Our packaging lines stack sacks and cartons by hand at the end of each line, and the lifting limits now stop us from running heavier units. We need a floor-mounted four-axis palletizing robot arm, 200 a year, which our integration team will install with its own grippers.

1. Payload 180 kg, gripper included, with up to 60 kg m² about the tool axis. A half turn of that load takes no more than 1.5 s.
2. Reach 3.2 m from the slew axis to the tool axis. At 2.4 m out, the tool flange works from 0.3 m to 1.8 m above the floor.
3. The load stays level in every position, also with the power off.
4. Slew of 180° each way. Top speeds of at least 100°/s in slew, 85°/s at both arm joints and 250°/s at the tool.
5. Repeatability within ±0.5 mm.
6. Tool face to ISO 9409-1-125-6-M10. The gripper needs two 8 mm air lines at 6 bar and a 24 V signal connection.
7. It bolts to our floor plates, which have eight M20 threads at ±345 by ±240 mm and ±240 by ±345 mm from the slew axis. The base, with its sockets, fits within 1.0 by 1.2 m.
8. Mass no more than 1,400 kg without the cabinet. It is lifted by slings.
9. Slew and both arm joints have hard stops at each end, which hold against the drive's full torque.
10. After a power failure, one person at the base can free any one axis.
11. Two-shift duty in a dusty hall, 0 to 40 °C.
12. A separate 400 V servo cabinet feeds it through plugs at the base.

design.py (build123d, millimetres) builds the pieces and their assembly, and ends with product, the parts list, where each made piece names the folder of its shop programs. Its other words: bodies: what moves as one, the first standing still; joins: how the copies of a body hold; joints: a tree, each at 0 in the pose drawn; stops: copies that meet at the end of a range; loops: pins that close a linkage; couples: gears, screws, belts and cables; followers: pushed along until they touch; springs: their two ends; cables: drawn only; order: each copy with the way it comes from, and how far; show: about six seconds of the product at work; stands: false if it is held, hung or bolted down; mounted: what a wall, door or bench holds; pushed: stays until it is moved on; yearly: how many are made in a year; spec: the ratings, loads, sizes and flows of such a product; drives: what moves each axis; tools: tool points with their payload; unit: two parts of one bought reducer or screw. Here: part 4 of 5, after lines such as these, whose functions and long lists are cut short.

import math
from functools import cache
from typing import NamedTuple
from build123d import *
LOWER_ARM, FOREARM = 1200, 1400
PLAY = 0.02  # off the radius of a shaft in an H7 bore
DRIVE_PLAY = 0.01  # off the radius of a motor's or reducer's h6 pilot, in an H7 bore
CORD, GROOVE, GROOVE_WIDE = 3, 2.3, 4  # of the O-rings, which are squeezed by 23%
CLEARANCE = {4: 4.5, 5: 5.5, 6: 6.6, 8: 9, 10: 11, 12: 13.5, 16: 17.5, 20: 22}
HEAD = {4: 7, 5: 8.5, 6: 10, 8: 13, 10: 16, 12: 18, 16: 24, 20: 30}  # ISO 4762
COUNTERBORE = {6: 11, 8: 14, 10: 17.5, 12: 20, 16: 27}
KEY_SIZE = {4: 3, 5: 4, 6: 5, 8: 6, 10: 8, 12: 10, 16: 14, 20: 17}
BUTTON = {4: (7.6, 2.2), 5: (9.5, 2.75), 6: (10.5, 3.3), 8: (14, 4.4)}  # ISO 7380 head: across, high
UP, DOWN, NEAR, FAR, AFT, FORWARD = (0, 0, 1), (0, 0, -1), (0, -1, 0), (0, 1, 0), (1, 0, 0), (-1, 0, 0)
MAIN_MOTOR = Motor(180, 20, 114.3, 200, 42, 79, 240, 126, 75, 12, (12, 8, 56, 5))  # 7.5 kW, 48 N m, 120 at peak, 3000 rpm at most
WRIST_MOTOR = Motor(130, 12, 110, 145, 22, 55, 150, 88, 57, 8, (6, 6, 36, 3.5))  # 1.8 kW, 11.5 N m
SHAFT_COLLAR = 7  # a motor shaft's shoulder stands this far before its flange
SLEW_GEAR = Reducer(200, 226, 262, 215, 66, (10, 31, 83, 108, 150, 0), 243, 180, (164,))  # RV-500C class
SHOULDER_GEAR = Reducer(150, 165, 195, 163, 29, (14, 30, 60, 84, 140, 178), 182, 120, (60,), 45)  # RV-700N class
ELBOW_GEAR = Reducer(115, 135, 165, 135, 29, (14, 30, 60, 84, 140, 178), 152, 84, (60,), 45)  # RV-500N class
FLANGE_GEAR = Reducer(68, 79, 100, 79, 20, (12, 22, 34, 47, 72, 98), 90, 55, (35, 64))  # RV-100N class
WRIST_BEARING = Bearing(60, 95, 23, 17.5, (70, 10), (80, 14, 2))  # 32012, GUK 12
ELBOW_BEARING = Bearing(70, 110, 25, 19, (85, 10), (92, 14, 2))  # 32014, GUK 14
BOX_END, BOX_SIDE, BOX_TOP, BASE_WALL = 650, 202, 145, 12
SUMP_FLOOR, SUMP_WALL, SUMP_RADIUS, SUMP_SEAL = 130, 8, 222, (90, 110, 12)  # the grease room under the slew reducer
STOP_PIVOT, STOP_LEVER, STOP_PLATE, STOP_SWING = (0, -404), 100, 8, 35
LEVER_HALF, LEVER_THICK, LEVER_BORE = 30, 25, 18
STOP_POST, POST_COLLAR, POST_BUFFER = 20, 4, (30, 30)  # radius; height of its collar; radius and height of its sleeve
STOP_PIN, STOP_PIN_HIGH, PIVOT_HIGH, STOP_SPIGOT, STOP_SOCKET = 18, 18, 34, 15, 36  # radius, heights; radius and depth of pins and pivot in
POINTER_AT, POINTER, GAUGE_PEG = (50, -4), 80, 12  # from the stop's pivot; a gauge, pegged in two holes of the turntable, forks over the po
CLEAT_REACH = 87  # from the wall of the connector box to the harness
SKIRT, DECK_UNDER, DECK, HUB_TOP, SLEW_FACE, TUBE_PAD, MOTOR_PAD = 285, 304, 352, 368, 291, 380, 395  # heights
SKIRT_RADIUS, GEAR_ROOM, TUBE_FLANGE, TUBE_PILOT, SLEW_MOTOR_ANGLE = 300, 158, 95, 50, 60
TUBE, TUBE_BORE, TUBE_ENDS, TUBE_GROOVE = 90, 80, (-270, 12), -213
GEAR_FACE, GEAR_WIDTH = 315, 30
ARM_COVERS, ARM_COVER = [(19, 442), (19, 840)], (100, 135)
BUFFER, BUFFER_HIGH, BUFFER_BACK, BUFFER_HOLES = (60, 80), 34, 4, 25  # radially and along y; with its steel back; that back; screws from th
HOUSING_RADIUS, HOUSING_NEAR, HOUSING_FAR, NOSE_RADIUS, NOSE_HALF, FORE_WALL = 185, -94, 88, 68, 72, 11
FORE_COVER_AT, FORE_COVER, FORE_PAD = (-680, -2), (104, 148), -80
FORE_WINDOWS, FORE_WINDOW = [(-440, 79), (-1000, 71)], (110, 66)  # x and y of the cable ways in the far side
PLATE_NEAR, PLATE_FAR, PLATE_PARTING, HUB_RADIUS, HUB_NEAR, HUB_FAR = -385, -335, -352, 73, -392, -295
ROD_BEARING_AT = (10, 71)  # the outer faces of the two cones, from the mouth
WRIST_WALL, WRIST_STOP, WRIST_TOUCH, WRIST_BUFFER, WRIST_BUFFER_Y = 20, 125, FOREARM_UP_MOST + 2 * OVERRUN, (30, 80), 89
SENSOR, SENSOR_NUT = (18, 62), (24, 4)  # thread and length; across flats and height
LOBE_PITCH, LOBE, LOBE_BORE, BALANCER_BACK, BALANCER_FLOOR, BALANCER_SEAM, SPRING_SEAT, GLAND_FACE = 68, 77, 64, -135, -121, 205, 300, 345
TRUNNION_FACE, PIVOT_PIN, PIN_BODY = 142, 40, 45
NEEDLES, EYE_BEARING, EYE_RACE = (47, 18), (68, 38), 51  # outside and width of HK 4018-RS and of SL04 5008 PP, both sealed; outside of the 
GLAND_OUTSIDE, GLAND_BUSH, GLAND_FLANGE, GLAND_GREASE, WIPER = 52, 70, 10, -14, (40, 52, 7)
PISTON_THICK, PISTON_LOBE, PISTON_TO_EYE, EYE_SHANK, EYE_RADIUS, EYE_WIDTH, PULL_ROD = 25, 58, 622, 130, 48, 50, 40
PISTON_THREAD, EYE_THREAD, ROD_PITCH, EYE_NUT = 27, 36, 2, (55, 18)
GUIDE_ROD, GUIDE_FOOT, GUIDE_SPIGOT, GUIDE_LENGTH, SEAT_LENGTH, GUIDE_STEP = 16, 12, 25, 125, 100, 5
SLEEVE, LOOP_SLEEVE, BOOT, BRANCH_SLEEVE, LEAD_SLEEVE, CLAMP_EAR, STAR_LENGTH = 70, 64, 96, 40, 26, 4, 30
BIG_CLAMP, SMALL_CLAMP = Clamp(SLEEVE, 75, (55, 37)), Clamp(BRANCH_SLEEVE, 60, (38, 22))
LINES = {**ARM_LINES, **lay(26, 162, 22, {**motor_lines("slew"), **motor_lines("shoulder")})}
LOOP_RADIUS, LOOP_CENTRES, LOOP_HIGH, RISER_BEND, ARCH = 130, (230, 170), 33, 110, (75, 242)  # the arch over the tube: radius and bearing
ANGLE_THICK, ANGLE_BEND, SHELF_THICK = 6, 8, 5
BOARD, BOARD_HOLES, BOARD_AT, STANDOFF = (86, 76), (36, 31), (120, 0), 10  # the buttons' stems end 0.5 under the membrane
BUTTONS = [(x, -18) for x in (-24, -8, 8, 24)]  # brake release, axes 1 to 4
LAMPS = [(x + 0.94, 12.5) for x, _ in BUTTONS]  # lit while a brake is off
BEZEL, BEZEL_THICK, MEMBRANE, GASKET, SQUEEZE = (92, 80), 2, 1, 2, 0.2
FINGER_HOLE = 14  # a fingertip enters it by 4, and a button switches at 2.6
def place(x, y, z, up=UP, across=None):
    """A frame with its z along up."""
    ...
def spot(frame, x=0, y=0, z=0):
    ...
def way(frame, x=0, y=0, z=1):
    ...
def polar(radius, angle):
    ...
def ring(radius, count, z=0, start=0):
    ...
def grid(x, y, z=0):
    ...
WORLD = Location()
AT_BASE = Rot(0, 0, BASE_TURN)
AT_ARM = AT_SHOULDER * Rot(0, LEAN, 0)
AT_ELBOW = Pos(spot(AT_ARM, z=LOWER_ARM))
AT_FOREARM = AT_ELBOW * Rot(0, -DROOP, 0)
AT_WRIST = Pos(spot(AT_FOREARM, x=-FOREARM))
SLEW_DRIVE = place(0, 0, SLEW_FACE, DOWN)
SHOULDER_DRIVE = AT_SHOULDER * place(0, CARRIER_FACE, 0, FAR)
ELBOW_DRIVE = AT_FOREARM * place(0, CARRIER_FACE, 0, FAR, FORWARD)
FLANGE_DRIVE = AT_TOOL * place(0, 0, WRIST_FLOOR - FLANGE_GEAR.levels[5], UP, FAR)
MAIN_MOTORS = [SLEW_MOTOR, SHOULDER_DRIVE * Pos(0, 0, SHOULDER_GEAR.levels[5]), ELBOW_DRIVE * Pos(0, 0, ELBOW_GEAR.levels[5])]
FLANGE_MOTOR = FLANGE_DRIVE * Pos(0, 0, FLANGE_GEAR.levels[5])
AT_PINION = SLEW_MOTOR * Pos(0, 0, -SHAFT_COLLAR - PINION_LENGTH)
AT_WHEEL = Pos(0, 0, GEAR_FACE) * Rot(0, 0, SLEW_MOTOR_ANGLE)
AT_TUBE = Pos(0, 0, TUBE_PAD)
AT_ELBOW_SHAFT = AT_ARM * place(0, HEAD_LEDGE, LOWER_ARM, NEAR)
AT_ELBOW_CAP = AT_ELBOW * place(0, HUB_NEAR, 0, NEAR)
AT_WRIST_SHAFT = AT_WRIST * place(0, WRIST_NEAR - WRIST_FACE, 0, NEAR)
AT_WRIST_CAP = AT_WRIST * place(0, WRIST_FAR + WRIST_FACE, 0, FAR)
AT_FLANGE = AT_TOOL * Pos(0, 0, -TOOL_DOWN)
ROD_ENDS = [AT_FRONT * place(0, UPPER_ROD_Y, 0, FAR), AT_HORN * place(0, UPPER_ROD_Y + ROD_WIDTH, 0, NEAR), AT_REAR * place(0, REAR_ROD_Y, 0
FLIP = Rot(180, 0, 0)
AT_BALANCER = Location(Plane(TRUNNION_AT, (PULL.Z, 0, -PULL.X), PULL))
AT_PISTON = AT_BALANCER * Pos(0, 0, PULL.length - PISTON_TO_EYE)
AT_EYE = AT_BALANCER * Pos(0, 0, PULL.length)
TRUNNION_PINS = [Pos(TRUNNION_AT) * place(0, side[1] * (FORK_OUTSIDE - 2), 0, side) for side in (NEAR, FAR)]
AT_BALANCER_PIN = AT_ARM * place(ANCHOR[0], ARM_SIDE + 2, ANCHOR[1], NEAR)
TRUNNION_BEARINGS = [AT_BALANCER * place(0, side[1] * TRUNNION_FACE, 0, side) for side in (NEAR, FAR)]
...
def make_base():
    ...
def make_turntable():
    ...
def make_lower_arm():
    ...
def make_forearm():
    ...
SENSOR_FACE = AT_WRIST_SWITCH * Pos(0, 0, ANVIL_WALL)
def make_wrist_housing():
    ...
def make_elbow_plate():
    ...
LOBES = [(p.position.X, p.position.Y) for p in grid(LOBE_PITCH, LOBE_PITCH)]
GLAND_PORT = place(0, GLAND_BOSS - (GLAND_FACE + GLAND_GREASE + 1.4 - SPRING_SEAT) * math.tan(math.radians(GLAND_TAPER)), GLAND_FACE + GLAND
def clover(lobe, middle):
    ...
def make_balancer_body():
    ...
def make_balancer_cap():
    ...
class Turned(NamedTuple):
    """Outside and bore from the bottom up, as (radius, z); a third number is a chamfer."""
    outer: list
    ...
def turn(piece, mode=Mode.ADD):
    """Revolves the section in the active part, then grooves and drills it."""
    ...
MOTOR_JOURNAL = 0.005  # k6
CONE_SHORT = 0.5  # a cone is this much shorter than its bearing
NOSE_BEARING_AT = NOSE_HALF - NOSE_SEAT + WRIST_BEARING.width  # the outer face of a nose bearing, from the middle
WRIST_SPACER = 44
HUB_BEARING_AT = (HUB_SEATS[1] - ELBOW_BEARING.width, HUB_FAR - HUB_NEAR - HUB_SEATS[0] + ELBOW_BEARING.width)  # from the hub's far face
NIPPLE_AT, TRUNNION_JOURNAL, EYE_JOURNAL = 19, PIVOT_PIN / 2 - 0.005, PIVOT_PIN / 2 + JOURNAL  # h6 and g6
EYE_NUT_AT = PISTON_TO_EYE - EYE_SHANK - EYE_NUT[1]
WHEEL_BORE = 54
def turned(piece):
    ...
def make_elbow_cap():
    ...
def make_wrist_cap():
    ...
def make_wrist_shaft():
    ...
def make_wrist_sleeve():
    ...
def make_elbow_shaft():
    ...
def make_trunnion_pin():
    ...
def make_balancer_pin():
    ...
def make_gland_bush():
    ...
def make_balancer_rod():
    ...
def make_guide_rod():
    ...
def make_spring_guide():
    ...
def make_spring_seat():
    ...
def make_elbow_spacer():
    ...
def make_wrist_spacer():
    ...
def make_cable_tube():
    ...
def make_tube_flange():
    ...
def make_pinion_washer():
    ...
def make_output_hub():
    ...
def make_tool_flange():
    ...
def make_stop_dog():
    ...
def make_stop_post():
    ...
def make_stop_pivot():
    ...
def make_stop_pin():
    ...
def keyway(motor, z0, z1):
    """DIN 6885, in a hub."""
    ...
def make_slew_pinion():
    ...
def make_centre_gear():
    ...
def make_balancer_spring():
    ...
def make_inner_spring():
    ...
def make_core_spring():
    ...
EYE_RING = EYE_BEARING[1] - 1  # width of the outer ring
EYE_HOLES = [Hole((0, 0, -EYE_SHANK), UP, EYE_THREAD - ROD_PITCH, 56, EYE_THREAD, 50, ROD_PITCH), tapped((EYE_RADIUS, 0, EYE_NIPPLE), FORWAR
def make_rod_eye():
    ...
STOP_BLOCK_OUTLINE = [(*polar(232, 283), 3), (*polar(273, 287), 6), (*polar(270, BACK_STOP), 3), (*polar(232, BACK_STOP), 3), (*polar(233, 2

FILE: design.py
STOP_BLOCK_THICK = STOP_BLOCK_SCREWS.grip + STOP_BLOCK_SCREWS.sunk
SHEAR_PIN_HOLE = reamed(AT_SHEAR_PIN * FLIP, AT_STOP_BLOCK, SHEAR_PIN[0], SHEAR_PIN[1] / 2)  # blind, so that it shuts the pin in


def make_stop_block():
    with BuildPart() as block:
        extrude(outline(STOP_BLOCK_OUTLINE), STOP_BLOCK_THICK, UP)
        drill([*STOP_BLOCK_SCREWS.clear(), SHEAR_PIN_HOLE])
    return block.part


# ================================================================ sheet pieces
class Sheet(NamedTuple):
    thick: float
    blank: Face
    cutouts: list = ()
    holes: list = ()  # drilled, tapped or reamed after cutting


class Angle(NamedTuple):
    """A bracket with one square bend."""
    thick: float
    bend: float  # inner radius
    foot: tuple  # from x, to x, length
    web: tuple  # from x, to x, height
    cutouts: list
    holes: list


def screw_holes(screws, piece=None):
    return [disc(CLEARANCE[screws.d] / 2, spot(p)[:2]) for p in screws.seen_from(piece, ())]


def cover(size, radius, screws, thick=3, more=()):
    return Sheet(thick, centred(size, radius), [*screw_holes(screws), *more])


def bulkhead_hole(frame, piece, thread):
    local = piece.inverse() * frame
    return Hole(spot(local), way(local, z=-1), thread + 0.5, SHELF_THICK + 2)


AIR_THREAD, SOCKET_THREAD, STANDOFF_HOLE = 16, 25, 7.1
POWER_CUTOUT, SIGNAL_CUTOUT = (112, 35), (60, 35)  # Han 24B, Han 10B
ARM_COVER_SHEET = cover(ARM_COVER, 22, ARM_COVER_SCREWS)
FORE_COVER_SHEET = cover(FORE_COVER, 22, FORE_COVER_SCREWS)
BLOCK_COVER_SHEET = cover(BLOCK_COVER, 4, BLOCK_COVER_SCREWS)
BATTERY_COVER_SHEET = cover(BATTERY_COVER, 4, BATTERY_COVER_SCREWS, more=screw_holes(BATTERY_SCREWS))
TAG_SHEET = cover(TAG, 12, TAG_SCREWS, 2)  # the zero offsets are stamped on them
GASKET_SHEET = cover(CONNECTOR_SIZE, 5, CONNECTOR_SCREWS, GASKET, [centred(CONNECTOR_WINDOW, 5)])
MEMBRANE_SHEET = cover(BEZEL, 5, BEZEL_SCREWS, MEMBRANE)  # it seals buttons and lamps
BEZEL_SHEET = cover(BEZEL, 5, BEZEL_SCREWS, BEZEL_THICK, [disc(r, at) for r, row in ((FINGER_HOLE / 2, BUTTONS), (3.5, LAMPS)) for at in row])  # the buttons lie sunk in it
CONNECTOR_SHEET = Sheet(CONNECTOR_PLATE, centred(CONNECTOR_SIZE, 5),
                        [*screw_holes(CONNECTOR_SCREWS), *(centred(size, 2, spot(AT_CONNECTORS.inverse() * f)[:2]) for size, f in ((POWER_CUTOUT, AT_POWER), (SIGNAL_CUTOUT, AT_SIGNAL))),
                         *(disc(r, (BOARD_AT[0] + x, BOARD_AT[1] + y)) for r, row in ((FINGER_HOLE / 2 - 1, BUTTONS), (3.5, LAMPS)) for x, y in row),
                         *screw_holes(EARTH_STUD), *(disc(AIR_THREAD / 2 + 0.25, spot(AT_CONNECTORS.inverse() * f)[:2]) for f in (*AIR_FITTINGS[:2], AT_ENABLE))],
                        [*(h for s in (POWER_SCREWS, SIGNAL_SCREWS) for h in s.tapped(AT_CONNECTORS)), *(Hole(spot(Pos(*BOARD_AT, CONNECTOR_PLATE) * p), DOWN, STANDOFF_HOLE, 6) for p in grid(*BOARD_HOLES))])
STOP_PLATE_SHEET = Sheet(STOP_PLATE, symmetric([(78, -26, 8), (150, 30, 10), (150, 124, 10)]), screw_holes(STOP_PLATE_SCREWS),
                         [Hole((*POINTER_AT, STOP_PLATE), DOWN, DOWEL, STOP_PLATE + 2, reamed=True), *(reamed(f, AT_STOP, 2 * STOP_SPIGOT, STOP_PLATE + 2) for f in (AT_STOP * Pos(0, 0, STOP_PLATE), *STOP_PINS))])
LEVER_SHEET = Sheet(LEVER_THICK, oblong(-LEVER_HALF, LEVER_HALF, -LEVER_HALF, STOP_LEVER + LEVER_HALF, LEVER_HALF),
                    holes=[Hole((0, y, LEVER_THICK), DOWN, 2 * r, LEVER_THICK + 2, reamed=True) for y, r in ((0, LEVER_BORE), (STOP_LEVER, STOP_POST))])
FORE_PLATE_SHEET = Sheet(ANGLE_THICK, outline([(-32, -15, 8), (32, -15, 8), (32, 72, 20), (-36, 126, 12), (-76, 100, 10), (-32, 36, 20)]), screw_holes(FORE_PLATE_SCREWS), CLAMP_SCREWS.tapped(AT_FORE_PLATE, 3))
PISTON_SHEET = Sheet(PISTON_THICK, clover(PISTON_LOBE, 66), holes=[Hole((0, 0, PISTON_THICK), DOWN, PISTON_THREAD - ROD_PITCH, PISTON_THICK + 8, PISTON_THREAD, PISTON_THICK + 5, ROD_PITCH),
                                                                   *(Hole((*at, PISTON_THICK), DOWN, GUIDE_SPIGOT, PISTON_THICK + 2, reamed=True) for at in LOBES)])
FOOT, FOOT_HOLES = (-30, 30, 37), screw_holes(BRACKET_FOOT_SCREWS)
LOWER_ANGLE = Angle(ANGLE_THICK, ANGLE_BEND, FOOT, (-100, 30, 71), FOOT_HOLES, CLAMP_SCREWS.tapped(ARM_BRACKETS[0], 1))
UPPER_ANGLE = Angle(ANGLE_THICK, ANGLE_BEND, FOOT, (-30, 100, 71), FOOT_HOLES, CLAMP_SCREWS.tapped(ARM_BRACKETS[1], 2))
DECK_ANGLE = Angle(ANGLE_THICK, ANGLE_BEND, FOOT, (-30, 58, 176), FOOT_HOLES, CLAMP_SCREWS.tapped(AT_DECK_BRACKET, 0))
GUARD_ANGLE = Angle(ANGLE_THICK, ANGLE_BEND, FOOT, (-55, 55, 174), FOOT_HOLES, [])
SHELF_ANGLE = Angle(SHELF_THICK, SHELF_THICK, (-40, 40, 64), (-40, 168, 146), screw_holes(SHELF_SCREWS),
                    [bulkhead_hole(SHELF_SOCKET, AT_SHELF, SOCKET_THREAD), *(bulkhead_hole(f, AT_SHELF, AIR_THREAD) for f in AIR_FITTINGS[2:])])
BOARD_SHEET = Sheet(1.6, centred(BOARD), [disc(2.15, spot(p)[:2]) for p in grid(*BOARD_HOLES)])


def flat_piece(piece):
    with BuildPart() as part:
        with BuildSketch():
            add(piece.blank)
            for cutout in piece.cutouts:
                add(cutout, mode=Mode.SUBTRACT)
        extrude(amount=piece.thick)
        if piece.holes:
            drill(piece.holes)
    return part.part


def angle_piece(piece):
    t, r, (x0, x1, length), (w0, w1, high) = piece[:4]
    with BuildPart() as part:
        extrude(outline([(x0, 0), (x1, 0), (x1, length, 5), (x0, length, 5)]), t, UP)
        revolve(Plane.XZ.location * oblong(x0, x1, 0, t), Axis((0, 0, t + r), FORWARD), 90)
        add(across(outline([(w0, t + r), (w1, t + r), (w1, high, 6), (w0, high, 6)]), -r, -r - t))
        add([slab(cutout, 0, t) for cutout in piece.cutouts], mode=Mode.SUBTRACT)
        if piece.holes:
            drill(piece.holes)
    return part.part


def make_arm_cover():
    return flat_piece(ARM_COVER_SHEET)


def make_forearm_cover():
    return flat_piece(FORE_COVER_SHEET)


def make_block_cover():
    return flat_piece(BLOCK_COVER_SHEET)


def make_battery_cover():
    return flat_piece(BATTERY_COVER_SHEET)


def make_zero_tag():
    return flat_piece(TAG_SHEET)


def make_connector_plate():
    return flat_piece(CONNECTOR_SHEET)


def make_connector_gasket():
    return flat_piece(GASKET_SHEET)


def make_button_membrane():
    return flat_piece(MEMBRANE_SHEET)


def make_button_bezel():
    return flat_piece(BEZEL_SHEET)


def make_stop_plate():
    return flat_piece(STOP_PLATE_SHEET)


def make_stop_lever():
    return flat_piece(LEVER_SHEET)


def make_clamp_plate():
    return flat_piece(FORE_PLATE_SHEET)


def make_piston():
    return flat_piece(PISTON_SHEET)


def make_brake_board():
    return flat_piece(BOARD_SHEET)


def make_lower_angle():
    return angle_piece(LOWER_ANGLE)


def make_upper_angle():
    return angle_piece(UPPER_ANGLE)


def make_deck_angle():
    return angle_piece(DECK_ANGLE)


def make_cable_guard():
    return angle_piece(GUARD_ANGLE)


def make_wrist_shelf():
    return angle_piece(SHELF_ANGLE)


# ================================================================ bought pieces
def hexagon(across_flats):
    return outline([polar(across_flats / math.sqrt(3), 60 * k) for k in range(6)])


@cache
def screw_shape(kind, d, length):
    r, key = d / 2, KEY_SIZE[d]
    shank = [(0, -length), (r - 0.6, -length), (r, 0.6 - length)]
    if kind == "ISO4762":
        head, top = [(r, 0), (HEAD[d] / 2, 0), (HEAD[d] / 2, 0.9 * d), (HEAD[d] / 2 - 0.1 * d, d)], d
    elif kind == "ISO7380":
        wide, top = BUTTON[d]
        head, key = [(r, 0), (wide / 2, 0), (wide / 2, 0.15 * top), (0.42 * wide, 0.55 * top), (0.25 * wide, top)], 0.62 * d
    elif kind == "ISO10642":
        head, top, key = [(r, -0.62 * d), (1.12 * d, 0)], 0, 0.66 * d
    else:
        head, top, key = [(r, 0)], 0, r
    with BuildPart() as screw:
        revolve(half_section([*shank, *head, (0, top)]), Axis.Z)
        extrude(Pos(0, 0, top) * hexagon(key), 0.55 * top or 0.38 * d, DOWN, mode=Mode.SUBTRACT)
    return screw.part


def make_screws(screws):
    return [p * screw_shape(screws.kind, screws.d, screws.length) for p in screws.places()]


def make_floor_screw():
    """Drawn down to the floor, without the 32 mm of thread that lie in the site's floor plate"""
    return screw_shape(FLOOR.kind, FLOOR.d, FLOOR.grip)


def make_washer():
    bore, outside, thick = WASHER
    return turned(Turned([(outside / 2, 0), (outside / 2, thick)], [(bore / 2, 0), (bore / 2, thick)]))


def make_dowel(d, length):
    return turned(Turned([(d / 2, 0, d / 10), (d / 2, length, d / 10)]))


def make_buffer(size):
    """The pad that is bonded on a steel back; the screws' heads lie deep in it."""
    with BuildPart() as pad:
        add(slab(centred(size, 2), BUFFER_BACK, BUFFER_HIGH, edge=1))
        add([p * slab(disc(COUNTERBORE[BUFFER_SCREWS.d] / 2), 0, BUFFER_HIGH) for p in BUFFER_SCREWS.pattern], mode=Mode.SUBTRACT)
    return pad.part


def make_buffer_back(size):
    return flat_piece(Sheet(BUFFER_BACK, centred(size, 2), screw_holes(BUFFER_SCREWS)))


def make_post_buffer():
    radius, high = POST_BUFFER
    return turned(Turned([(radius, 0, 1), (radius, high, 3)], [(STOP_POST - 0.3, 0, 1), (STOP_POST - 0.3, high)]))


def make_o_ring(radius):
    with BuildPart() as seal:
        Torus(radius, CORD / 2)
    return seal.part


def groove(radius, face, into):
    return tube(radius + GROOVE_WIDE / 2, radius - GROOVE_WIDE / 2, *sorted((face, face + into * GROOVE)))


def make_cone(b):
    r, out = b.bore / 2, b.outside / 2
    return turned(Turned([(r + 7, 0), (r + 7, 1.5), (out - 2.05, b.width - b.cup), (out - 6.4, b.width - CONE_SHORT)], [(r, 0, 1), (r, b.width - CONE_SHORT, 0.5)]))


def make_cup(b):
    out = b.outside / 2
    return turned(Turned([(out, b.width - b.cup, 0.5), (out, b.width, 1)], [(out - 2, b.width - b.cup), (out - 6.5, b.width)]))


def make_needle_bearing():
    """Drawn cup, needles and seal as one; z = 0 is the sealed face."""
    (outside, width), bore = NEEDLES, PIVOT_PIN / 2 + 0.025  # F8 once it is pressed in
    return turned(Turned([(outside / 2, -width, 0.8), (outside / 2, 0, 0.8)], [(bore, -width, 0.3), (bore, 0, 0.3)]))


def make_eye_inner_ring():
    half = EYE_BEARING[1] / 2
    return turned(Turned([(EYE_RACE / 2, -half), (EYE_RACE / 2, half)], [(PIVOT_PIN / 2, -half, 0.8), (PIVOT_PIN / 2, half, 0.8)]))


def make_eye_outer_ring():
    """With its two rows of rollers and its seals."""
    r, race, half = EYE_BEARING[0] / 2, EYE_RACE / 2 + 0.03, EYE_RING / 2
    return turned(Turned([(r, -half, 0.6), (r, half, 0.6)], [(race, -half), (race, half)], grooves=[(r - 1, -2, 2)]))


def make_lip_seal(shaft, outside, width):
    lip, out = shaft / 2 - 0.2, outside / 2
    with BuildPart() as seal:
        revolve(half_section([(lip + 0.8, 0), (out - 0.5, 0), (out, 0.5), (out, width - 0.5), (out - 0.5, width), (out - 2, width), (out - 2, 2), (lip + 3, 2), (lip + 3, width - 1.5), (lip + 1, width - 1.5), (lip, width - 3)]), Axis.Z)
    return seal.part


def bearing_seal(b):
    return make_lip_seal(b.seal[0], b.outside, b.seal[1])

def make_lock_nut(b):
    outside, width, _ = b.nut
    with BuildPart() as nut:
        turn(Turned([(outside / 2 - 4, 0), (outside / 2, 2.3), (outside / 2, width)], [(b.bore / 2, 0), (b.bore / 2, width)]))
        with PolarLocations(outside / 2, 4):
            Box(5, 7, 3 * width, mode=Mode.SUBTRACT)
    return nut.part


# Servo motors: z from the flange toward the encoder
MOTOR_SOCKETS = ((20, 22), (11, 18))  # radius and height: power with brake, encoder


def motor_sockets(m):
    return [place(m.flange / 2 - 2, 0, m.body - 45, AFT), place(m.cover / 2, 0, m.body + m.cover_length / 2, AFT)]


def motor_inside(m):
    """Stator radius and bore, journal radius, and the heights at which the stator's room ends and the brake's begins and ends."""
    return 0.41 * m.flange, 0.27 * m.flange, m.shaft / 2 + 5, 0.66 * m.body, 0.72 * m.body, 0.95 * m.body


def make_motor_frame(m):
    stator, _, journal, stator_end, brake, brake_end = motor_inside(m)
    corner, side = m.circle / 2 / math.sqrt(2), m.flange / 2 - 2
    notch = corner - HEAD[m.screw] / 2 - 2
    with BuildPart() as frame:
        extrude(centred((m.flange, m.flange), 0.14 * m.flange), m.plate, UP)
        add(slab(symmetric([(notch, -side, 4), (notch, -notch, 8), (side, -notch, 4), (side, notch, 4), (notch, notch, 8), (notch, side, 4)]), m.plate, m.body))
        add(slab(centred((m.cover, m.cover), 0.2 * m.cover), m.body, m.body + m.cover_length, edge=4))
        add(spun([(0, -4), (m.pilot / 2 - 0.6, -4), (m.pilot / 2 - DRIVE_PLAY, -3.4), (m.pilot / 2 - DRIVE_PLAY, 0), (0, 0)]))
        add([f * slab(disc(r), -2, high) for f, (r, high) in zip(motor_sockets(m), MOTOR_SOCKETS)])
        room, top = 0.36 * m.cover, m.body + m.cover_length - 6
        revolve(half_section([(0, -4), (journal + 0.03, -4), (journal + 0.03, m.plate), (stator, m.plate), (stator, stator_end), (journal + 0.03, stator_end), (journal + 0.03, brake), (stator - 8, brake), (stator - 8, brake_end),
                              (9, brake_end), (9, m.body), (room, m.body), (room, top), (0, top)]), Axis.Z, mode=Mode.SUBTRACT)
        add([groove(m.pilot / 2 + 5, 0, 1), *(p * slab(disc(CLEARANCE[m.screw] / 2), 0, -m.plate) for p in motor_pattern(m))], mode=Mode.SUBTRACT)
    return frame.part


def make_motor_stator(m):
    stator, bore, _, end, _, _ = motor_inside(m)
    a, b = m.plate + 2, end - 2
    return turned(Turned([(stator - 6, a, 4), (stator - 6, a + 16), (stator, a + 16), (stator, b - 16), (stator - 6, b - 16), (stator - 6, b, 4)], [(bore, a), (bore, b)]))


def shaft_thread(m):
    return [tapped((0, 0, -m.shaft_length), UP, m.screw, 2.5 * m.screw)]


def key_sketch(m):
    wide, _, long, _ = m.key
    return oblong(-wide / 2, wide / 2, 7 - m.shaft_length, 7 - m.shaft_length + long, wide / 2)


def make_motor_rotor(m):
    _, bore, journal, end, brake, brake_end = motor_inside(m)
    r, a = m.shaft / 2 + MOTOR_JOURNAL, m.plate + 0.1
    with BuildPart() as rotor:
        turn(Turned([(r, -m.shaft_length, 1), (r, -SHAFT_COLLAR), (journal, -SHAFT_COLLAR), (journal, a), (journal + 4, a), (journal + 4, a + 18), (bore - 1, a + 18), (bore - 1, end - 18), (journal + 4, end - 18),
                     (journal + 4, end - 0.1), (journal, end - 0.1), (journal, brake_end - 2), (8, brake_end - 2), (8, m.body + 0.55 * m.cover_length)], holes=shaft_thread(m)))
        add(along(key_sketch(m), m.shaft / 2 - m.key[3], m.shaft), mode=Mode.SUBTRACT)
    return rotor.part


def make_motor_brake(m):
    stator, _, journal, _, start, end = motor_inside(m)
    return turned(Turned([(stator - 8, start), (stator - 8, end - 14), (stator - 14, end - 14), (stator - 14, end - 9), (stator - 10, end - 9), (stator - 10, end - 3)], [(journal + 0.5, start), (journal + 0.5, end - 3)]))


def make_motor_encoder(m):
    top = m.body + 0.6 * m.cover_length
    return turned(Turned([(0.28 * m.cover, m.body), (0.28 * m.cover, top, 3)], [(8.2, m.body), (8.2, top)]))


def make_key(m):
    with BuildPart() as key:
        add(along(key_sketch(m), m.shaft / 2 - m.key[3], m.shaft / 2 - m.key[3] + m.key[1]))
    return key.part


def make_plug(radius, high):
    """A keyed round plug with its coupling ring; z = 0 is the foot of its socket."""
    return turned(Turned([(radius + 4, 5, 1), (radius + 4, high + 4, 1), (radius, high + 4), (radius, high + 24), (radius - 5, high + 32)], [(radius, 5), (radius, high), (0, high), (0, high + 32)]))


# Cycloidal reducers: z from the output face toward the motor
def pin_ring(gear):
    back = gear.levels[4]
    return 0.9 * gear.carrier, 0.38 * back, 0.72 * back


def make_reducer_case(gear, screws, frame):
    neck, flange, seat_z, spigot, back, _ = gear.levels
    ring_r, a, b = pin_ring(gear)
    bore = gear.carrier + 0.05
    with BuildPart() as case:
        turn(Turned([(gear.neck, neck, 1), (gear.neck, flange), (gear.flange, flange, screws.sunk or 1), (gear.flange, seat_z, 1), (gear.body - DRIVE_PLAY, seat_z), (gear.body - DRIVE_PLAY, spigot, 0.8), (gear.body - 1.5, spigot), (gear.body - 1.5, back, 1)],
                    [(bore, neck), (bore, a), (ring_r + 0.05, a), (ring_r + 0.05, b), (bore, b), (bore, back)], holes=screws.clear(frame)))
        add(groove(gear.body + 3.5, seat_z, -1), mode=Mode.SUBTRACT)
    return case.part


def make_reducer_carrier(gear, holes, bore=None):
    ring_r, a, b = pin_ring(gear)
    r, back = gear.carrier - DRIVE_PLAY, gear.levels[4] - 2
    with BuildPart() as carrier:
        turn(Turned([(r, 0, 1), (r, a - 0.05), (ring_r, a - 0.05), (ring_r, b + 0.05), (r, b + 0.05), (r, back, 1)], bore or [(gear.bore, 0), (gear.bore, back)], holes=holes))
        add([groove(radius, 0, 1) for radius in gear.output_seals], mode=Mode.SUBTRACT)
        if gear.grease_ways:
            add([p * slab(disc(6), 0, back) for p in ring(gear.grease_ways, 3)], mode=Mode.SUBTRACT)
    return carrier.part


def make_input_gear(gear, m, screws):
    face = gear.levels[5]
    tip, top, r = face - m.shaft_length, face - SHAFT_COLLAR, gear.bore - 0.5
    head, room, hole = tip - screws.grip, COUNTERBORE[screws.d] / 2, CLEARANCE[screws.d] / 2
    with BuildPart() as pinion:
        turn(Turned([(r - 5, 8, 1), (r - 5, head), (r, head), (r, top, 1)], [(room, 8), (room, head), (hole, head), (hole, tip - 0.5), (m.shaft / 2, tip - 0.5), (m.shaft / 2, top, 0.8)]))
        add(keyway(m, tip, top), mode=Mode.SUBTRACT)
    return pinion.part


SLEW_CARRIER_HOLES = [*SLEW_OUTPUT.tapped(SLEW_DRIVE), dowel_hole(0, SLEW_DRIVE, False)]
SHOULDER_CARRIER_HOLES = [*FOOT_OUTPUT.tapped(SHOULDER_DRIVE), dowel_hole(1, SHOULDER_DRIVE, False)]
ELBOW_CARRIER_HOLES = [*HEAD_OUTPUT.tapped(ELBOW_DRIVE), dowel_hole(2, ELBOW_DRIVE, False)]
FLANGE_CARRIER_HOLES = [*TOOL_OUTPUT.tapped(FLANGE_DRIVE), dowel_hole(3, FLANGE_DRIVE, False)]
INPUT_RACE = (SLEW_GEAR.bore + 6, 40, 60)  # the input's bearing: radius, and levels below the output face
SLEW_CARRIER_BORE = [(SLEW_GEAR.bore, 0), (SLEW_GEAR.bore, INPUT_RACE[1]), (INPUT_RACE[0], INPUT_RACE[1]), (INPUT_RACE[0], INPUT_RACE[2]), (SLEW_GEAR.bore, INPUT_RACE[2]), (SLEW_GEAR.bore, 101),
                     (TUBE / 2 + 0.1, 101, 1), (TUBE / 2 + 0.1, SLEW_GEAR.levels[4] - 2)]


def make_slew_input():
    """The hollow input gear of the slew reducer; z = 0 is the seat of the centre gear."""
    r, under = SLEW_GEAR.bore - 0.05, SLEW_FACE - GEAR_FACE + 0.1
    race, top, foot = INPUT_RACE[0] - 0.05, under - INPUT_RACE[1] - 0.15, under - INPUT_RACE[2] - 0.05
    return turned(Turned([(r, -115, 1), (r, foot), (race, foot), (race, top), (r, top), (r, under), (80, under), (80, 0), (WHEEL_BORE - PLAY, 0), (WHEEL_BORE - PLAY, 8, 0.8)], [(49, -115), (49, 8)], holes=WHEEL_SCREWS.tapped()))


def make_harness_clamp(size):
    """A P-clamp: x along the harness, its two ears as one on z = 0."""
    (y, z), half = size.loop, size.width / 2
    with BuildPart() as clamp:
        add(along(disc(z, size.loop), -half, half))
        add(along(outline([(-18, 0), (y, 0), (y, z), (y - z + 0.5, z), (y - z + 0.5, CLAMP_EAR, 3), (-18, CLAMP_EAR)]), -half, half))
        add(along(disc(size.bore / 2, size.loop), -size.width, size.width), mode=Mode.SUBTRACT)
        drill(CLAMP_SCREWS.clear())
    return clamp.part


def line_holes(lines, at=(0, 0)):
    return [Pos(at) * disc(line.d / 2, polar(line.radius, line.angle)) for line in lines.values()]


def make_star(bore, lines, collar=0):
    """A slit rubber plug with a hole for each line, which its clamp squeezes on to them."""
    r, half = bore / 2 + 0.3, STAR_LENGTH / 2
    top = [(r, half), (r + collar, half), (r + collar, half + collar, 1)] if collar else [(r, half, 1)]
    with BuildPart() as star:
        turn(Turned([(r, -half, 1), *top]))
        add([slab(hole, -half, half + collar) for hole in line_holes(lines)], mode=Mode.SUBTRACT)
    return star.part


def make_panel_socket(cutout, screws):
    long, wide = cutout
    with BuildPart() as socket:
        extrude(centred((2 * abs(spot(screws.pattern[0])[0]) + 10, 43), 4), screws.grip, UP)
        add(slab(centred((long + 6, 41), 5), screws.grip, 28, edge=2))
        add(slab(centred((long - 4, wide - 4), 2), 0, -18))
        add(slab(centred((long - 2, wide - 2), 3), 29, 12), mode=Mode.SUBTRACT)
        drill(screws.clear())
    return socket.part


def make_fitting(thread, across_flats, high, bore, shank=10):
    """A bulkhead fitting with a hexagon; its thread points to -z."""
    with BuildPart() as fitting:
        extrude(hexagon(across_flats), high / 3, UP)
        add([slab(disc(thread / 2), 0, -shank), slab(disc(across_flats / 2 - 1), high / 3, high, edge=1)])
        add(slab(disc(bore / 2), -shank, high), mode=Mode.SUBTRACT)
    return fitting.part


def make_backshell():
    """It screws on to the back of the tool socket, and its gland grips the cable."""
    (r, high), cable_r = BACKSHELL, LINES["tool"].d / 2
    return turned(Turned([(r, 0, 1), (r, high - 24), (r - 8, high - 12), (r - 8, high, 2)], [(SOCKET_THREAD / 2, 0), (SOCKET_THREAD / 2, high - 26), (cable_r + 0.5, high - 14), (cable_r + 0.5, high)]))


def make_enabling_button():
    with BuildPart() as button:
        turn(Turned([(AIR_THREAD / 2 - 1, -28), (AIR_THREAD / 2 - 1, -12), (AIR_THREAD / 2, -12), (AIR_THREAD / 2, 0), (10, 0), (10, 4, 1)], [(0, -28), (0, 2), (6.5, 2), (6.5, 4)]))
    return button.part


def make_battery():
    with BuildPart() as pack:
        add(slab(centred((62, 56), 5), 0, -30, edge=3))
        drill(BATTERY_SCREWS.tapped())
    return pack.part


def make_switch():
    """Its active face is the ring-marked end of its underside."""
    (long, wide, high), (at, eye) = SWITCH, SWITCH_EYE
    with BuildPart() as switch:
        add(slab(centred((long, wide), 4), 0, high, edge=2))
        add(Pos(at, 0) * tube(eye / 2 + 1, eye / 2, 0, 0.5), mode=Mode.SUBTRACT)
        add(SWITCH_GLAND * slab(disc(8), 0, -20))
        drill(SWITCH_SCREWS.clear())
    return switch.part


def make_sensor():
    """A threaded barrel; z = 0 is its active face."""
    d, long = SENSOR
    return turned(Turned([(d / 2, 0, 0.5), (d / 2, long - 10), (5, long - 8), (5, long, 1)]))


def make_lead_clip():
    (y, z), r = LEAD_LOOP, LINES["elbow switch"].d / 2
    with BuildPart() as clip:
        add([along(disc(z, LEAD_LOOP), -6, 6), slab(oblong(-6, 6, -6, y, 2), 0, LEAD_CLIP_SCREW.grip)])
        add(along(disc(r, LEAD_LOOP), -6, 6), mode=Mode.SUBTRACT)
        drill(LEAD_CLIP_SCREW.clear())
    return clip.part


def make_earth_lug():
    with BuildPart() as lug:
        extrude(oblong(-22, 6, -6, 6, 6), 1, UP)
        Cylinder(3.2, 4, mode=Mode.SUBTRACT)
    return lug.part


def make_standoff():
    return turned(Turned([(STANDOFF_HOLE / 2, 0), (STANDOFF_HOLE / 2, STANDOFF)], [(BOARD_SCREWS.d / 2, 0), (BOARD_SCREWS.d / 2, STANDOFF)]))


def make_nut(thread, across_flats, high):
    with BuildPart() as nut:
        extrude(hexagon(across_flats), high, UP)
        corner, flat = across_flats / math.sqrt(3), across_flats / 2
        add(spun([(thread / 2, 0), (flat, 0), (corner, 0.1 * high), (corner, 0.9 * high), (flat, high), (thread / 2, high)]), mode=Mode.INTERSECT)
    return nut.part


def make_cleat():
    """A split cleat that grips each line, with the harness along x; z = 0 is the outside of its wall."""
    with BuildPart() as cleat:
        add(along(oblong(-40, 40, -BASE_WALL - CLEAT_REACH - 45, -BASE_WALL, 4), -20, 20))
        add([along(hole, -21, 21) for hole in line_holes(LINES, (0, -BASE_WALL - CLEAT_REACH))], mode=Mode.SUBTRACT)
        drill(CLEAT_SCREWS.tapped())
    return cleat.part


def make_tube_grommet():
    seat_r = TUBE_BORE / 2 + 0.3
    return turned(Turned([(seat_r, -12, 1), (seat_r, 0), (seat_r + 4, 0), (seat_r + 4, 4, 1)], [(seat_r - 2.8, -12, 1), (seat_r - 2.8, 4, 2.5)]))


def make_window_grommet():
    def band(out):
        return centred([size + 2 * out for size in FORE_WINDOW], 30 + out)

    with BuildPart() as grommet:
        add([slab(band(5), 0, 3, edge=1.5), slab(band(0.6), 0, -13), slab(band(1.8), -13, -17, edge=1.5)])  # flange, neck, and the bead behind the wall
        add(slab(band(-3), -17, 3), mode=Mode.SUBTRACT)
    return grommet.part


# ================================================================ ways of the harness
def station(body, frame, x=0, y=0, z=0, heading=None):
    """A point of a cable in a frame, with its heading in that frame if it is held to one."""
    return body, Vector(spot(frame, x, y, z)), heading and Vector(way(frame, *heading))


def free(body, *points, frame=WORLD):
    return [station(body, frame, *p) for p in points]


def in_clamp(body, k, along=0):
    return station(body, CLAMPS[k], along, *BIG_CLAMP.loop, FORWARD if body == "elbow plate" else AFT)


def route(stations):
    """Gives each free station the heading between its neighbours."""
    points = [s[1] for s in stations]
    ends = zip(points[:1] + points, points[1:] + points[-1:])
    return [(body, at, (heading or (after - at).normalized() + (at - before).normalized() if 0 < k < len(points) - 1 else heading or after - before).normalized())
            for k, ((body, at, heading), (before, after)) in enumerate(zip(stations, ends))]


def bundle(stations, side):
    """A frame at each station of a bundle that doesn't twist: z along it, x carried on from the station before by two reflections."""
    def reflected(v, normal):
        return v - normal * (2 * v.dot(normal) / normal.dot(normal)) if normal.length > 1e-6 else v

    frames, side, way_ = [], Vector(side), route(stations)
    for (_, start, before), (body, at, heading) in zip(way_[:1] + way_, way_):
        side = reflected(reflected(side, at - start), heading - reflected(before, at - start))
        side = (side - heading * side.dot(heading)).normalized()
        frames.append((body, Location(Plane(at, side, heading))))
    return frames


def on_loop(centre, angle):
    """A station of the loop under the base, which runs anticlockwise about two centres on the far side."""
    x, y = polar(LOOP_RADIUS, angle)
    return station("base", AT_BASE, x, y + centre, LOOP_HIGH, (*polar(1, angle + 90), 0))


def on_arch(angle):
    radius, bearing = ARCH
    out, up = polar(radius, angle)
    return station("turntable", AT_TUBE * Rot(0, 0, bearing), radius - out, 0, TUBE_ENDS[1] + up, (up, 0, out))


def frame_at(frames, held):
    return next(frame for _, frame in frames if (frame.position - held[1]).length < 0.01)


LOOP_END = 180 + math.degrees(math.asin(LOOP_RADIUS / LOOP_CENTRES[1]))  # from here it heads for the slew axis
LOOP_WAY = [*(station("base", AT_CLEAT, x, 0, -BASE_WALL - CLEAT_REACH, AFT) for x in (-20, 20)), station("base", AT_BASE, 2 * LOOP_RADIUS, LOOP_CENTRES[0] - LOOP_RADIUS, LOOP_HIGH + 12, (-1, 0, -0.2)),
            *(on_loop(LOOP_CENTRES[0], angle) for angle in (0, 90, 180)), *(on_loop(LOOP_CENTRES[1], angle) for angle in (180, LOOP_END))]
RISER_WAY = [*LOOP_WAY, station("base", WORLD, z=LOOP_HIGH + RISER_BEND, heading=UP), *(station("turntable", AT_TUBE, z=TUBE_ENDS[1] - z, heading=UP) for z in (STAR_LENGTH, 0))]
IN_CLAMPS = [in_clamp(body, k) for k, body in enumerate(("turntable", "lower arm", "lower arm", "forearm", "elbow plate"))]
# Each loop between two clamps is at least a tenth longer than its joint's whole range asks; the first arch lies ahead of where the balancer's nose comes down
SLEEVE_WAY = [RISER_WAY[-1], on_arch(55), on_arch(115), *free("turntable", (-70, -199, 414), (-87, -310, 401)), IN_CLAMPS[0], in_clamp("turntable", 0, 32), *free("turntable", (-140, -382, 603), (-390, -524, 697)),
              *free("lower arm", (-416, -534, 815), (-234, -435, 1003)), *IN_CLAMPS[1:3], *free("lower arm", (-75, -440, 1720)), *free("elbow plate", (-110, -450, 1930)), IN_CLAMPS[4],
              *free("elbow plate", (-560, -394, 2156), (-650, -200, 2218)), *free("forearm", (-640, 24, 2168), (-550, 144, 2084)), in_clamp("forearm", 3, -32), IN_CLAMPS[3], in_clamp("forearm", 3, 100)]
# In at the forearm's rear window, out at its front one, and round the wrist pivot in a loop between two clamps
(REAR_WINDOW, _), (FRONT_WINDOW, _) = FORE_WINDOWS
IN_WRIST_CLAMPS = [station(body, frame, 0, *SMALL_CLAMP.loop, AFT) for body, frame in zip(("forearm", "wrist"), WRIST_CLAMPS)]
WRIST_WAY = [*free("forearm", (REAR_WINDOW + 45, 112, 14), (REAR_WINDOW - 10, 64, 4), frame=AT_FOREARM), *(station("forearm", AT_FOREARM, x, 4, 2, FORWARD) for x in (REAR_WINDOW - 160, FRONT_WINDOW + 160)),
             *free("forearm", (FRONT_WINDOW + 5, 60, 6), (FRONT_WINDOW - 70, 97, 14), frame=AT_FOREARM), IN_WRIST_CLAMPS[0], *free("forearm", (110 - FOREARM, 165, 10), frame=AT_FOREARM),
             *free("wrist", (-10, 205, 4), frame=AT_WRIST), IN_WRIST_CLAMPS[1], station("wrist", WRIST_CLAMPS[1], SMALL_CLAMP.width / 2, *SMALL_CLAMP.loop, AFT)]
TRUNK, WRIST_BRANCH = bundle([*RISER_WAY, *SLEEVE_WAY[1:]], way(AT_CLEAT, 0, 1, 0)), bundle(WRIST_WAY, UP)
AT_TUBE_STAR = frame_at(TRUNK, RISER_WAY[-1]) * Pos(0, 0, -STAR_LENGTH / 2)
SLEEVE_STARS, WRIST_STARS = [frame_at(TRUNK, held) for held in IN_CLAMPS], [frame_at(WRIST_BRANCH, held) for held in IN_WRIST_CLAMPS]


# ================================================================ assembly
def pair(mouth, at):
    """Two tapered roller bearings, back to back."""
    return [mouth * Pos(0, 0, at[0]), mouth * Pos(0, 0, at[1]) * FLIP]


HUB_MOUTH, NOSE_MOUTH = AT_ELBOW * place(0, HUB_FAR, 0, NEAR), AT_WRIST * place(0, -NOSE_HALF, 0, FAR)
ROD_BEARINGS = [f for end in ROD_ENDS for f in pair(end, ROD_BEARING_AT)]
HUB_BEARINGS, NOSE_BEARINGS = pair(HUB_MOUTH, HUB_BEARING_AT), pair(NOSE_MOUTH, (NOSE_HALF - NOSE_BEARING_AT, NOSE_HALF + NOSE_BEARING_AT))
AT_WRIST_SLEEVE = NOSE_MOUTH * Pos(0, 0, NOSE_HALF + NOSE_BEARING_AT)
DRIVES = [(SLEW_GEAR, SLEW_DRIVE), (SHOULDER_GEAR, SHOULDER_DRIVE), (ELBOW_GEAR, ELBOW_DRIVE), (FLANGE_GEAR, FLANGE_DRIVE)]
CASE_RINGS = [frame * Pos(0, 0, gear.levels[2] - GROOVE / 2) for gear, frame in DRIVES]
OUTPUT_RINGS = [frame * Pos(0, 0, GROOVE / 2) for _, frame in DRIVES]
MOTORS = [(MAIN_MOTOR, f) for f in MAIN_MOTORS] + [(WRIST_MOTOR, FLANGE_MOTOR)]
POWER_PLUGS, ENCODER_PLUGS = ([f * motor_sockets(m)[k] for m, f in MOTORS] for k in (0, 1))
SPRINGS = [AT_PISTON * Pos(*at, PISTON_THICK) for at in LOBES]
INNER_SPRINGS, CORE_SPRINGS = ([f * Pos(0, 0, steps * GUIDE_STEP) for f in SPRINGS] for steps in (1, 2))
AT_GLAND = AT_BALANCER * Pos(0, 0, GLAND_FACE)
NIPPLES = [*(f * Pos(0, 0, NIPPLE_AT) for f in TRUNNION_PINS), AT_EYE * place(*EYE_HOLES[1].at, AFT), AT_BALANCER * GLAND_PORT]
EARTH_LUGS = [AT_CONNECTORS * Pos(*EARTH_AT, -1), AT_BASE_EARTH * Pos(0, 0, -BASE_WALL - 1)]
FITTING_NUTS = [f * Pos(0, 0, -wall) * FLIP for f, wall in zip((*AIR_FITTINGS, AT_ENABLE), (CONNECTOR_PLATE, CONNECTOR_PLATE, SHELF_THICK, SHELF_THICK, CONNECTOR_PLATE))]
AT_TUBE_GROMMET = AT_TUBE * Pos(0, 0, TUBE_ENDS[0]) * FLIP
WINDOW_GROMMETS = [AT_FOREARM * place(x, y, 2, FAR) for x, y in FORE_WINDOWS]
TUBE_RINGS = (TUBE / 2 - 1, TUBE_PILOT + GROOVE_WIDE / 2)  # radii: on the tube's foot, under its flange
STANDOFFS = [AT_CONNECTORS * Pos(*BOARD_AT, CONNECTOR_PLATE) * p * FLIP for p in grid(*BOARD_HOLES)]


def behind(cone, bearing):
    return cone * Pos(0, 0, bearing.width - CONE_SHORT)


def each(frames, piece):
    return [f * piece for f in frames]


if __name__ == "__main__":
    assembly = Compound(children=[
        AT_BASE * make_base(),  # Base-1
        *each([AT_BASE * p for p in FLOOR_SEATS], make_washer()),  # Floor washer
        *each(FLOOR.places(), make_floor_screw()),  # Floor screw
        *each(BLOCK_COVERS, make_block_cover()),  # Block cover
        *make_screws(BLOCK_COVER_SCREWS),  # Block cover screw
        AT_BATTERY_COVER * make_battery_cover(),  # Battery cover-1
        *make_screws(BATTERY_COVER_SCREWS),  # Battery cover screw
        AT_BATTERY_COVER * make_battery(),  # Encoder battery-1
        *make_screws(BATTERY_SCREWS),  # Battery screw
        AT_GASKET * make_connector_gasket(),  # Connector gasket-1
        AT_CONNECTORS * make_connector_plate(),  # Connector plate-1
        *make_screws(CONNECTOR_SCREWS),  # Connector plate screw
        AT_POWER * make_panel_socket(POWER_CUTOUT, POWER_SCREWS),  # Power socket-1
        *make_screws(POWER_SCREWS),  # Power socket screw
        AT_SIGNAL * make_panel_socket(SIGNAL_CUTOUT, SIGNAL_SCREWS),  # Signal socket-1
        *make_screws(SIGNAL_SCREWS),  # Signal socket screw
        *each(EARTH_LUGS, make_earth_lug()),  # Earth lug
        *make_screws(EARTH_STUD),  # Earth stud
        EARTH_LUGS[0] * FLIP * make_nut(EARTH_STUD.d, 10, 5.2),  # Earth nut-1
        *make_screws(EARTH_SCREW),  # Earth screw
        AT_CLEAT * make_cleat(),  # Cable cleat-1
        *make_screws(CLEAT_SCREWS),  # Cleat screw
        *each(STANDOFFS, make_standoff()),  # Standoff
        AT_BOARD * make_brake_board(),  # Brake release board-1
        *make_screws(BOARD_SCREWS),  # Board screw
        AT_MEMBRANE * make_button_membrane(),  # Button membrane-1
        AT_BEZEL * make_button_bezel(),  # Button bezel-1
        *make_screws(BEZEL_SCREWS),  # Bezel screw
        AT_ENABLE * make_enabling_button(),  # Enabling button-1
        *each(AIR_FITTINGS, make_fitting(AIR_THREAD, 19, 24, 8)),  # Air fitting
        *each(FITTING_NUTS, make_nut(AIR_THREAD, 19, 5)),  # Fitting nut
        AT_STOP * make_stop_plate(),  # Stop plate-1
        *make_screws(STOP_PLATE_SCREWS),  # Stop plate screw
        AT_STOP * Pos(*POINTER_AT) * make_dowel(DOWEL, POINTER),  # Zero pointer-1
        AT_LEVER * make_stop_lever(),  # Stop lever-1
        AT_POST * make_stop_post(),  # Stop post-1
        AT_POST * Pos(0, 0, POST_COLLAR) * make_post_buffer(),  # Post buffer-1
        AT_STOP * Pos(0, 0, STOP_PLATE) * make_stop_pivot(),  # Stop pivot-1
        *make_screws(PIVOT_SCREW),  # Stop pivot screw
        *each(STOP_PINS, make_stop_pin()),  # Stop pin
        *make_screws(STOP_PIN_SCREWS),  # Stop pin screw

        Pos(0, 0, SUMP_FLOOR - SUMP_SEAL[2]) * make_lip_seal(*SUMP_SEAL),  # Sump seal-1

        SLEW_DRIVE * make_reducer_case(SLEW_GEAR, SLEW_CASE, SLEW_DRIVE),  # Slew reducer case-1
        SLEW_DRIVE * make_reducer_carrier(SLEW_GEAR, SLEW_CARRIER_HOLES, SLEW_CARRIER_BORE),  # Slew reducer carrier-1
        AT_WHEEL * make_slew_input(),  # Slew reducer input-1
        *make_screws(SLEW_CASE),  # Slew case screw
        CASE_RINGS[0] * make_o_ring(SLEW_GEAR.body + 3.5),  # Slew case ring-1
        OUTPUT_RINGS[0] * make_o_ring(*SLEW_GEAR.output_seals),  # Slew output ring-1
        AT_WHEEL * make_centre_gear(),  # Centre gear-1
        *make_screws(WHEEL_SCREWS),  # Centre gear screw
        AT_PINION * make_slew_pinion(),  # Slew pinion-1
        AT_PINION * make_pinion_washer(),  # Pinion washer-1
        *make_screws(PINION_SCREW),  # Pinion screw
        WORLD * make_turntable(),  # Turntable-1
        *make_screws(SLEW_OUTPUT),  # Turntable screw
        *each([f * Pos(0, 0, -DOWEL_LENGTH / 2) for f in DOWELS], make_dowel(DOWEL, DOWEL_LENGTH)),  # Dowel
        AT_DOG * make_stop_dog(),  # Stop dog-1
        *make_screws(DOG_SCREW),  # Dog screw
        AT_TUBE * make_tube_flange(),  # Tube flange-1
        AT_TUBE * make_cable_tube(),  # Cable tube-1
        AT_TUBE * Pos(0, 0, TUBE_GROOVE) * make_o_ring(TUBE_RINGS[0]),  # Tube ring-1
        AT_TUBE * Pos(0, 0, -GROOVE / 2) * make_o_ring(TUBE_RINGS[1]),  # Tube flange ring-1
        AT_TUBE_GROMMET * make_tube_grommet(),  # Tube grommet-1
        AT_TUBE_STAR * make_star(TUBE_BORE, LINES, 4),  # Tube star-1
        *make_screws(TUBE_SCREWS),  # Tube flange screw
        *make_screws(GREASE_PLUGS),  # Grease plug
        AT_STOP_BLOCK * make_stop_block(),  # Stop block-1
        *make_screws(STOP_BLOCK_SCREWS),  # Stop block screw
        AT_SHEAR_PIN * Pos(0, 0, -SHEAR_PIN[1] / 2) * make_dowel(SHEAR_PIN[0] + SHEAR_PIN_OVER, SHEAR_PIN[1]),  # Shear pin-1

        *each(MAIN_MOTORS, make_motor_frame(MAIN_MOTOR)),  # Motor frame
        *each(MAIN_MOTORS, make_motor_stator(MAIN_MOTOR)),  # Motor stator
        *each(MAIN_MOTORS, make_motor_rotor(MAIN_MOTOR)),  # Motor rotor
        *each(MAIN_MOTORS, make_motor_brake(MAIN_MOTOR)),  # Motor brake
        *each(MAIN_MOTORS, make_motor_encoder(MAIN_MOTOR)),  # Motor encoder
        *each(MAIN_MOTORS, make_key(MAIN_MOTOR)),  # Motor key
        *each([f * Pos(0, 0, GROOVE / 2) for f in MAIN_MOTORS], make_o_ring(MAIN_MOTOR.pilot / 2 + 5)),  # Motor ring
        *make_screws(MOTOR_SCREWS),  # Motor screw
        *make_screws(INPUT_SCREWS),  # Input gear screw
        *each(POWER_PLUGS, make_plug(*MOTOR_SOCKETS[0])),  # Power plug
        *each(ENCODER_PLUGS, make_plug(*MOTOR_SOCKETS[1])),  # Encoder plug

        SHOULDER_DRIVE * make_reducer_case(SHOULDER_GEAR, SHOULDER_CASE, SHOULDER_DRIVE),  # Shoulder reducer case-1
        SHOULDER_DRIVE * make_reducer_carrier(SHOULDER_GEAR, SHOULDER_CARRIER_HOLES),  # Shoulder reducer carrier-1
        SHOULDER_DRIVE * make_input_gear(SHOULDER_GEAR, MAIN_MOTOR, INPUT_SCREWS),  # Shoulder reducer input-1
        *make_screws(SHOULDER_CASE),  # Shoulder case screw
        CASE_RINGS[1] * make_o_ring(SHOULDER_GEAR.body + 3.5),  # Shoulder case ring-1
        *each(OUTPUT_RINGS[1:3], make_o_ring(*SHOULDER_GEAR.output_seals)),  # Arm ring
        AT_ARM * make_lower_arm(),  # Lower arm-1
        *make_screws(FOOT_OUTPUT),  # Foot screw
        *make_screws(HEAD_OUTPUT),  # Head screw
        *each(BUFFERS, make_buffer(BUFFER)),  # Buffer
        *each(BUFFERS, make_buffer_back(BUFFER)),  # Buffer back
        *make_screws(BUFFER_SCREWS),  # Buffer screw
        *make_screws(ARM_PLUGS),  # Arm grease plug
        *each(ARM_COVER_FRAMES, make_arm_cover()),  # Arm cover
        *make_screws(ARM_COVER_SCREWS),  # Arm cover screw

        AT_BALANCER * make_balancer_body(),  # Balancer body-1
        AT_BALANCER * make_balancer_cap(),  # Balancer cap-1
        *make_screws(BALANCER_SCREWS),  # Balancer screw
        AT_GLAND * make_gland_bush(),  # Gland bush-1
        AT_GLAND * Pos(0, 0, GLAND_FLANGE - WIPER[2]) * make_lip_seal(*WIPER),  # Rod wiper-1
        *each([AT_BALANCER * Pos(at) for at in LOBES], make_guide_rod()),  # Guide rod
        *each(SPRINGS, make_spring_guide()),  # Spring guide
        *each([AT_BALANCER * Pos(*at, SPRING_SEAT) * FLIP for at in LOBES], make_spring_seat()),  # Spring seat
        *each(CORE_SPRINGS, make_core_spring()),  # Core spring
        *each(INNER_SPRINGS, make_inner_spring()),  # Inner spring
        *each(SPRINGS, make_balancer_spring()),  # Balancer spring
        AT_PISTON * make_piston(),  # Piston-1
        AT_PISTON * make_balancer_rod(),  # Balancer rod-1
        AT_EYE * make_rod_eye(),  # Rod eye-1
        AT_PISTON * Pos(0, 0, EYE_NUT_AT) * make_nut(EYE_THREAD, *EYE_NUT),  # Eye nut-1
        AT_EYE_BEARING * make_eye_outer_ring(),  # Eye bearing outer ring-1
        AT_EYE_BEARING * make_eye_inner_ring(),  # Eye bearing inner ring-1
        *each(TRUNNION_BEARINGS, make_needle_bearing()),  # Trunnion bearing
        *each(TRUNNION_PINS, make_trunnion_pin()),  # Trunnion pin
        *make_screws(TRUNNION_SCREWS),  # Trunnion screw
        *each(NIPPLES, make_fitting(8, 11, 13, 2)),  # Grease nipple
        AT_BALANCER_PIN * make_balancer_pin(),  # Balancer pin-1
        *make_screws(BALANCER_PIN_SCREWS),  # Balancer pin screw

        ELBOW_DRIVE * make_reducer_case(ELBOW_GEAR, ELBOW_CASE, ELBOW_DRIVE),  # Elbow reducer case-1
        ELBOW_DRIVE * make_reducer_carrier(ELBOW_GEAR, ELBOW_CARRIER_HOLES),  # Elbow reducer carrier-1
        ELBOW_DRIVE * make_input_gear(ELBOW_GEAR, MAIN_MOTOR, INPUT_SCREWS),  # Elbow reducer input-1
        *make_screws(ELBOW_CASE),  # Elbow case screw
        CASE_RINGS[2] * make_o_ring(ELBOW_GEAR.body + 3.5),  # Elbow case ring-1
        AT_FOREARM * make_forearm(),  # Forearm-1
        AT_FORE_COVER * make_forearm_cover(),  # Forearm cover-1
        *make_screws(FORE_COVER_SCREWS),  # Forearm cover screw
        *each(WINDOW_GROMMETS, make_window_grommet()),  # Window grommet
        AT_SWITCH * make_switch(),  # Elbow switch-1
        *make_screws(SWITCH_SCREWS),  # Switch screw
        AT_LEAD_CLIP * make_lead_clip(),  # Lead clip-1
        *make_screws(LEAD_CLIP_SCREW),  # Lead clip screw
        AT_ELBOW_SHAFT * make_elbow_shaft(),  # Elbow shaft-1
        *make_screws(ELBOW_SHAFT_SCREWS),  # Elbow shaft screw
        AT_ELBOW * make_elbow_plate(),  # Elbow plate-1
        *each(HUB_BEARINGS, make_cone(ELBOW_BEARING)),  # Elbow cone
        *each(HUB_BEARINGS, make_cup(ELBOW_BEARING)),  # Elbow cup
        behind(HUB_BEARINGS[0], ELBOW_BEARING) * make_elbow_spacer(),  # Elbow spacer-1
        HUB_MOUTH * Pos(0, 0, 1) * bearing_seal(ELBOW_BEARING),  # Elbow seal-1
        HUB_MOUTH * Pos(0, 0, HUB_BEARING_AT[1]) * make_lock_nut(ELBOW_BEARING),  # Elbow nut-1
        AT_ELBOW_CAP * make_elbow_cap(),  # Elbow cap-1
        *make_screws(ELBOW_CAP_SCREWS),  # Elbow cap screw

        AT_WRIST * make_wrist_housing(),  # Wrist housing-1
        AT_WRIST_BUFFER * make_buffer(WRIST_BUFFER),  # Wrist buffer-1
        AT_WRIST_BUFFER * make_buffer_back(WRIST_BUFFER),  # Wrist buffer back-1
        AT_WRIST_SWITCH * make_sensor(),  # Wrist switch-1
        SENSOR_FACE * make_nut(SENSOR[0], *SENSOR_NUT),  # Switch nut-1
        *each(NOSE_BEARINGS, make_cone(WRIST_BEARING)),  # Wrist cone
        *each(NOSE_BEARINGS, make_cup(WRIST_BEARING)),  # Wrist cup
        behind(NOSE_BEARINGS[0], WRIST_BEARING) * make_wrist_spacer(),  # Wrist spacer-1
        *each(pair(NOSE_MOUTH, (0, 2 * NOSE_HALF)), bearing_seal(WRIST_BEARING)),  # Wrist seal
        AT_WRIST_SHAFT * make_wrist_shaft(),  # Wrist shaft-1
        AT_WRIST_SLEEVE * make_wrist_sleeve(),  # Wrist sleeve-1
        AT_WRIST_SLEEVE * Pos(0, 0, WRIST_SPACER) * make_lock_nut(WRIST_BEARING),  # Wrist nut-1
        AT_WRIST_CAP * make_wrist_cap(),  # Wrist cap-1
        *make_screws(WRIST_CAP_SCREWS),  # Wrist cap screw
        *each(TAGS, make_zero_tag()),  # Zero tag
        *make_screws(TAG_SCREWS),  # Tag screw
        FLANGE_DRIVE * make_reducer_case(FLANGE_GEAR, FLANGE_CASE, FLANGE_DRIVE),  # Flange reducer case-1
        FLANGE_DRIVE * make_reducer_carrier(FLANGE_GEAR, FLANGE_CARRIER_HOLES),  # Flange reducer carrier-1
        FLANGE_DRIVE * make_input_gear(FLANGE_GEAR, WRIST_MOTOR, WRIST_INPUT_SCREW),  # Flange reducer input-1
        *make_screws(FLANGE_CASE),  # Flange case screw
        CASE_RINGS[3] * make_o_ring(FLANGE_GEAR.body + 3.5),  # Flange case ring-1
        OUTPUT_RINGS[3] * make_o_ring(FLANGE_GEAR.output_seals[0]),  # Hub ring-1
        OUTPUT_RINGS[3] * make_o_ring(FLANGE_GEAR.output_seals[1]),  # Outer hub ring-1
        FLANGE_MOTOR * make_motor_frame(WRIST_MOTOR),  # Wrist motor frame-1
        FLANGE_MOTOR * make_motor_stator(WRIST_MOTOR),  # Wrist motor stator-1
        FLANGE_MOTOR * make_motor_rotor(WRIST_MOTOR),  # Wrist motor rotor-1
        FLANGE_MOTOR * make_motor_brake(WRIST_MOTOR),  # Wrist motor brake-1
        FLANGE_MOTOR * make_motor_encoder(WRIST_MOTOR),  # Wrist motor encoder-1
        FLANGE_MOTOR * make_key(WRIST_MOTOR),  # Wrist motor key-1
        FLANGE_MOTOR * Pos(0, 0, GROOVE / 2) * make_o_ring(WRIST_MOTOR.pilot / 2 + 5),  # Wrist motor ring-1
        *make_screws(WRIST_MOTOR_SCREWS),  # Wrist motor screw
        *make_screws(WRIST_INPUT_SCREW),  # Wrist input screw
        *make_screws(WRIST_PLUGS),  # Wrist grease plug
        AT_FLANGE * make_output_hub(),  # Output hub-1
        AT_FLANGE * make_tool_flange(),  # Tool flange-1
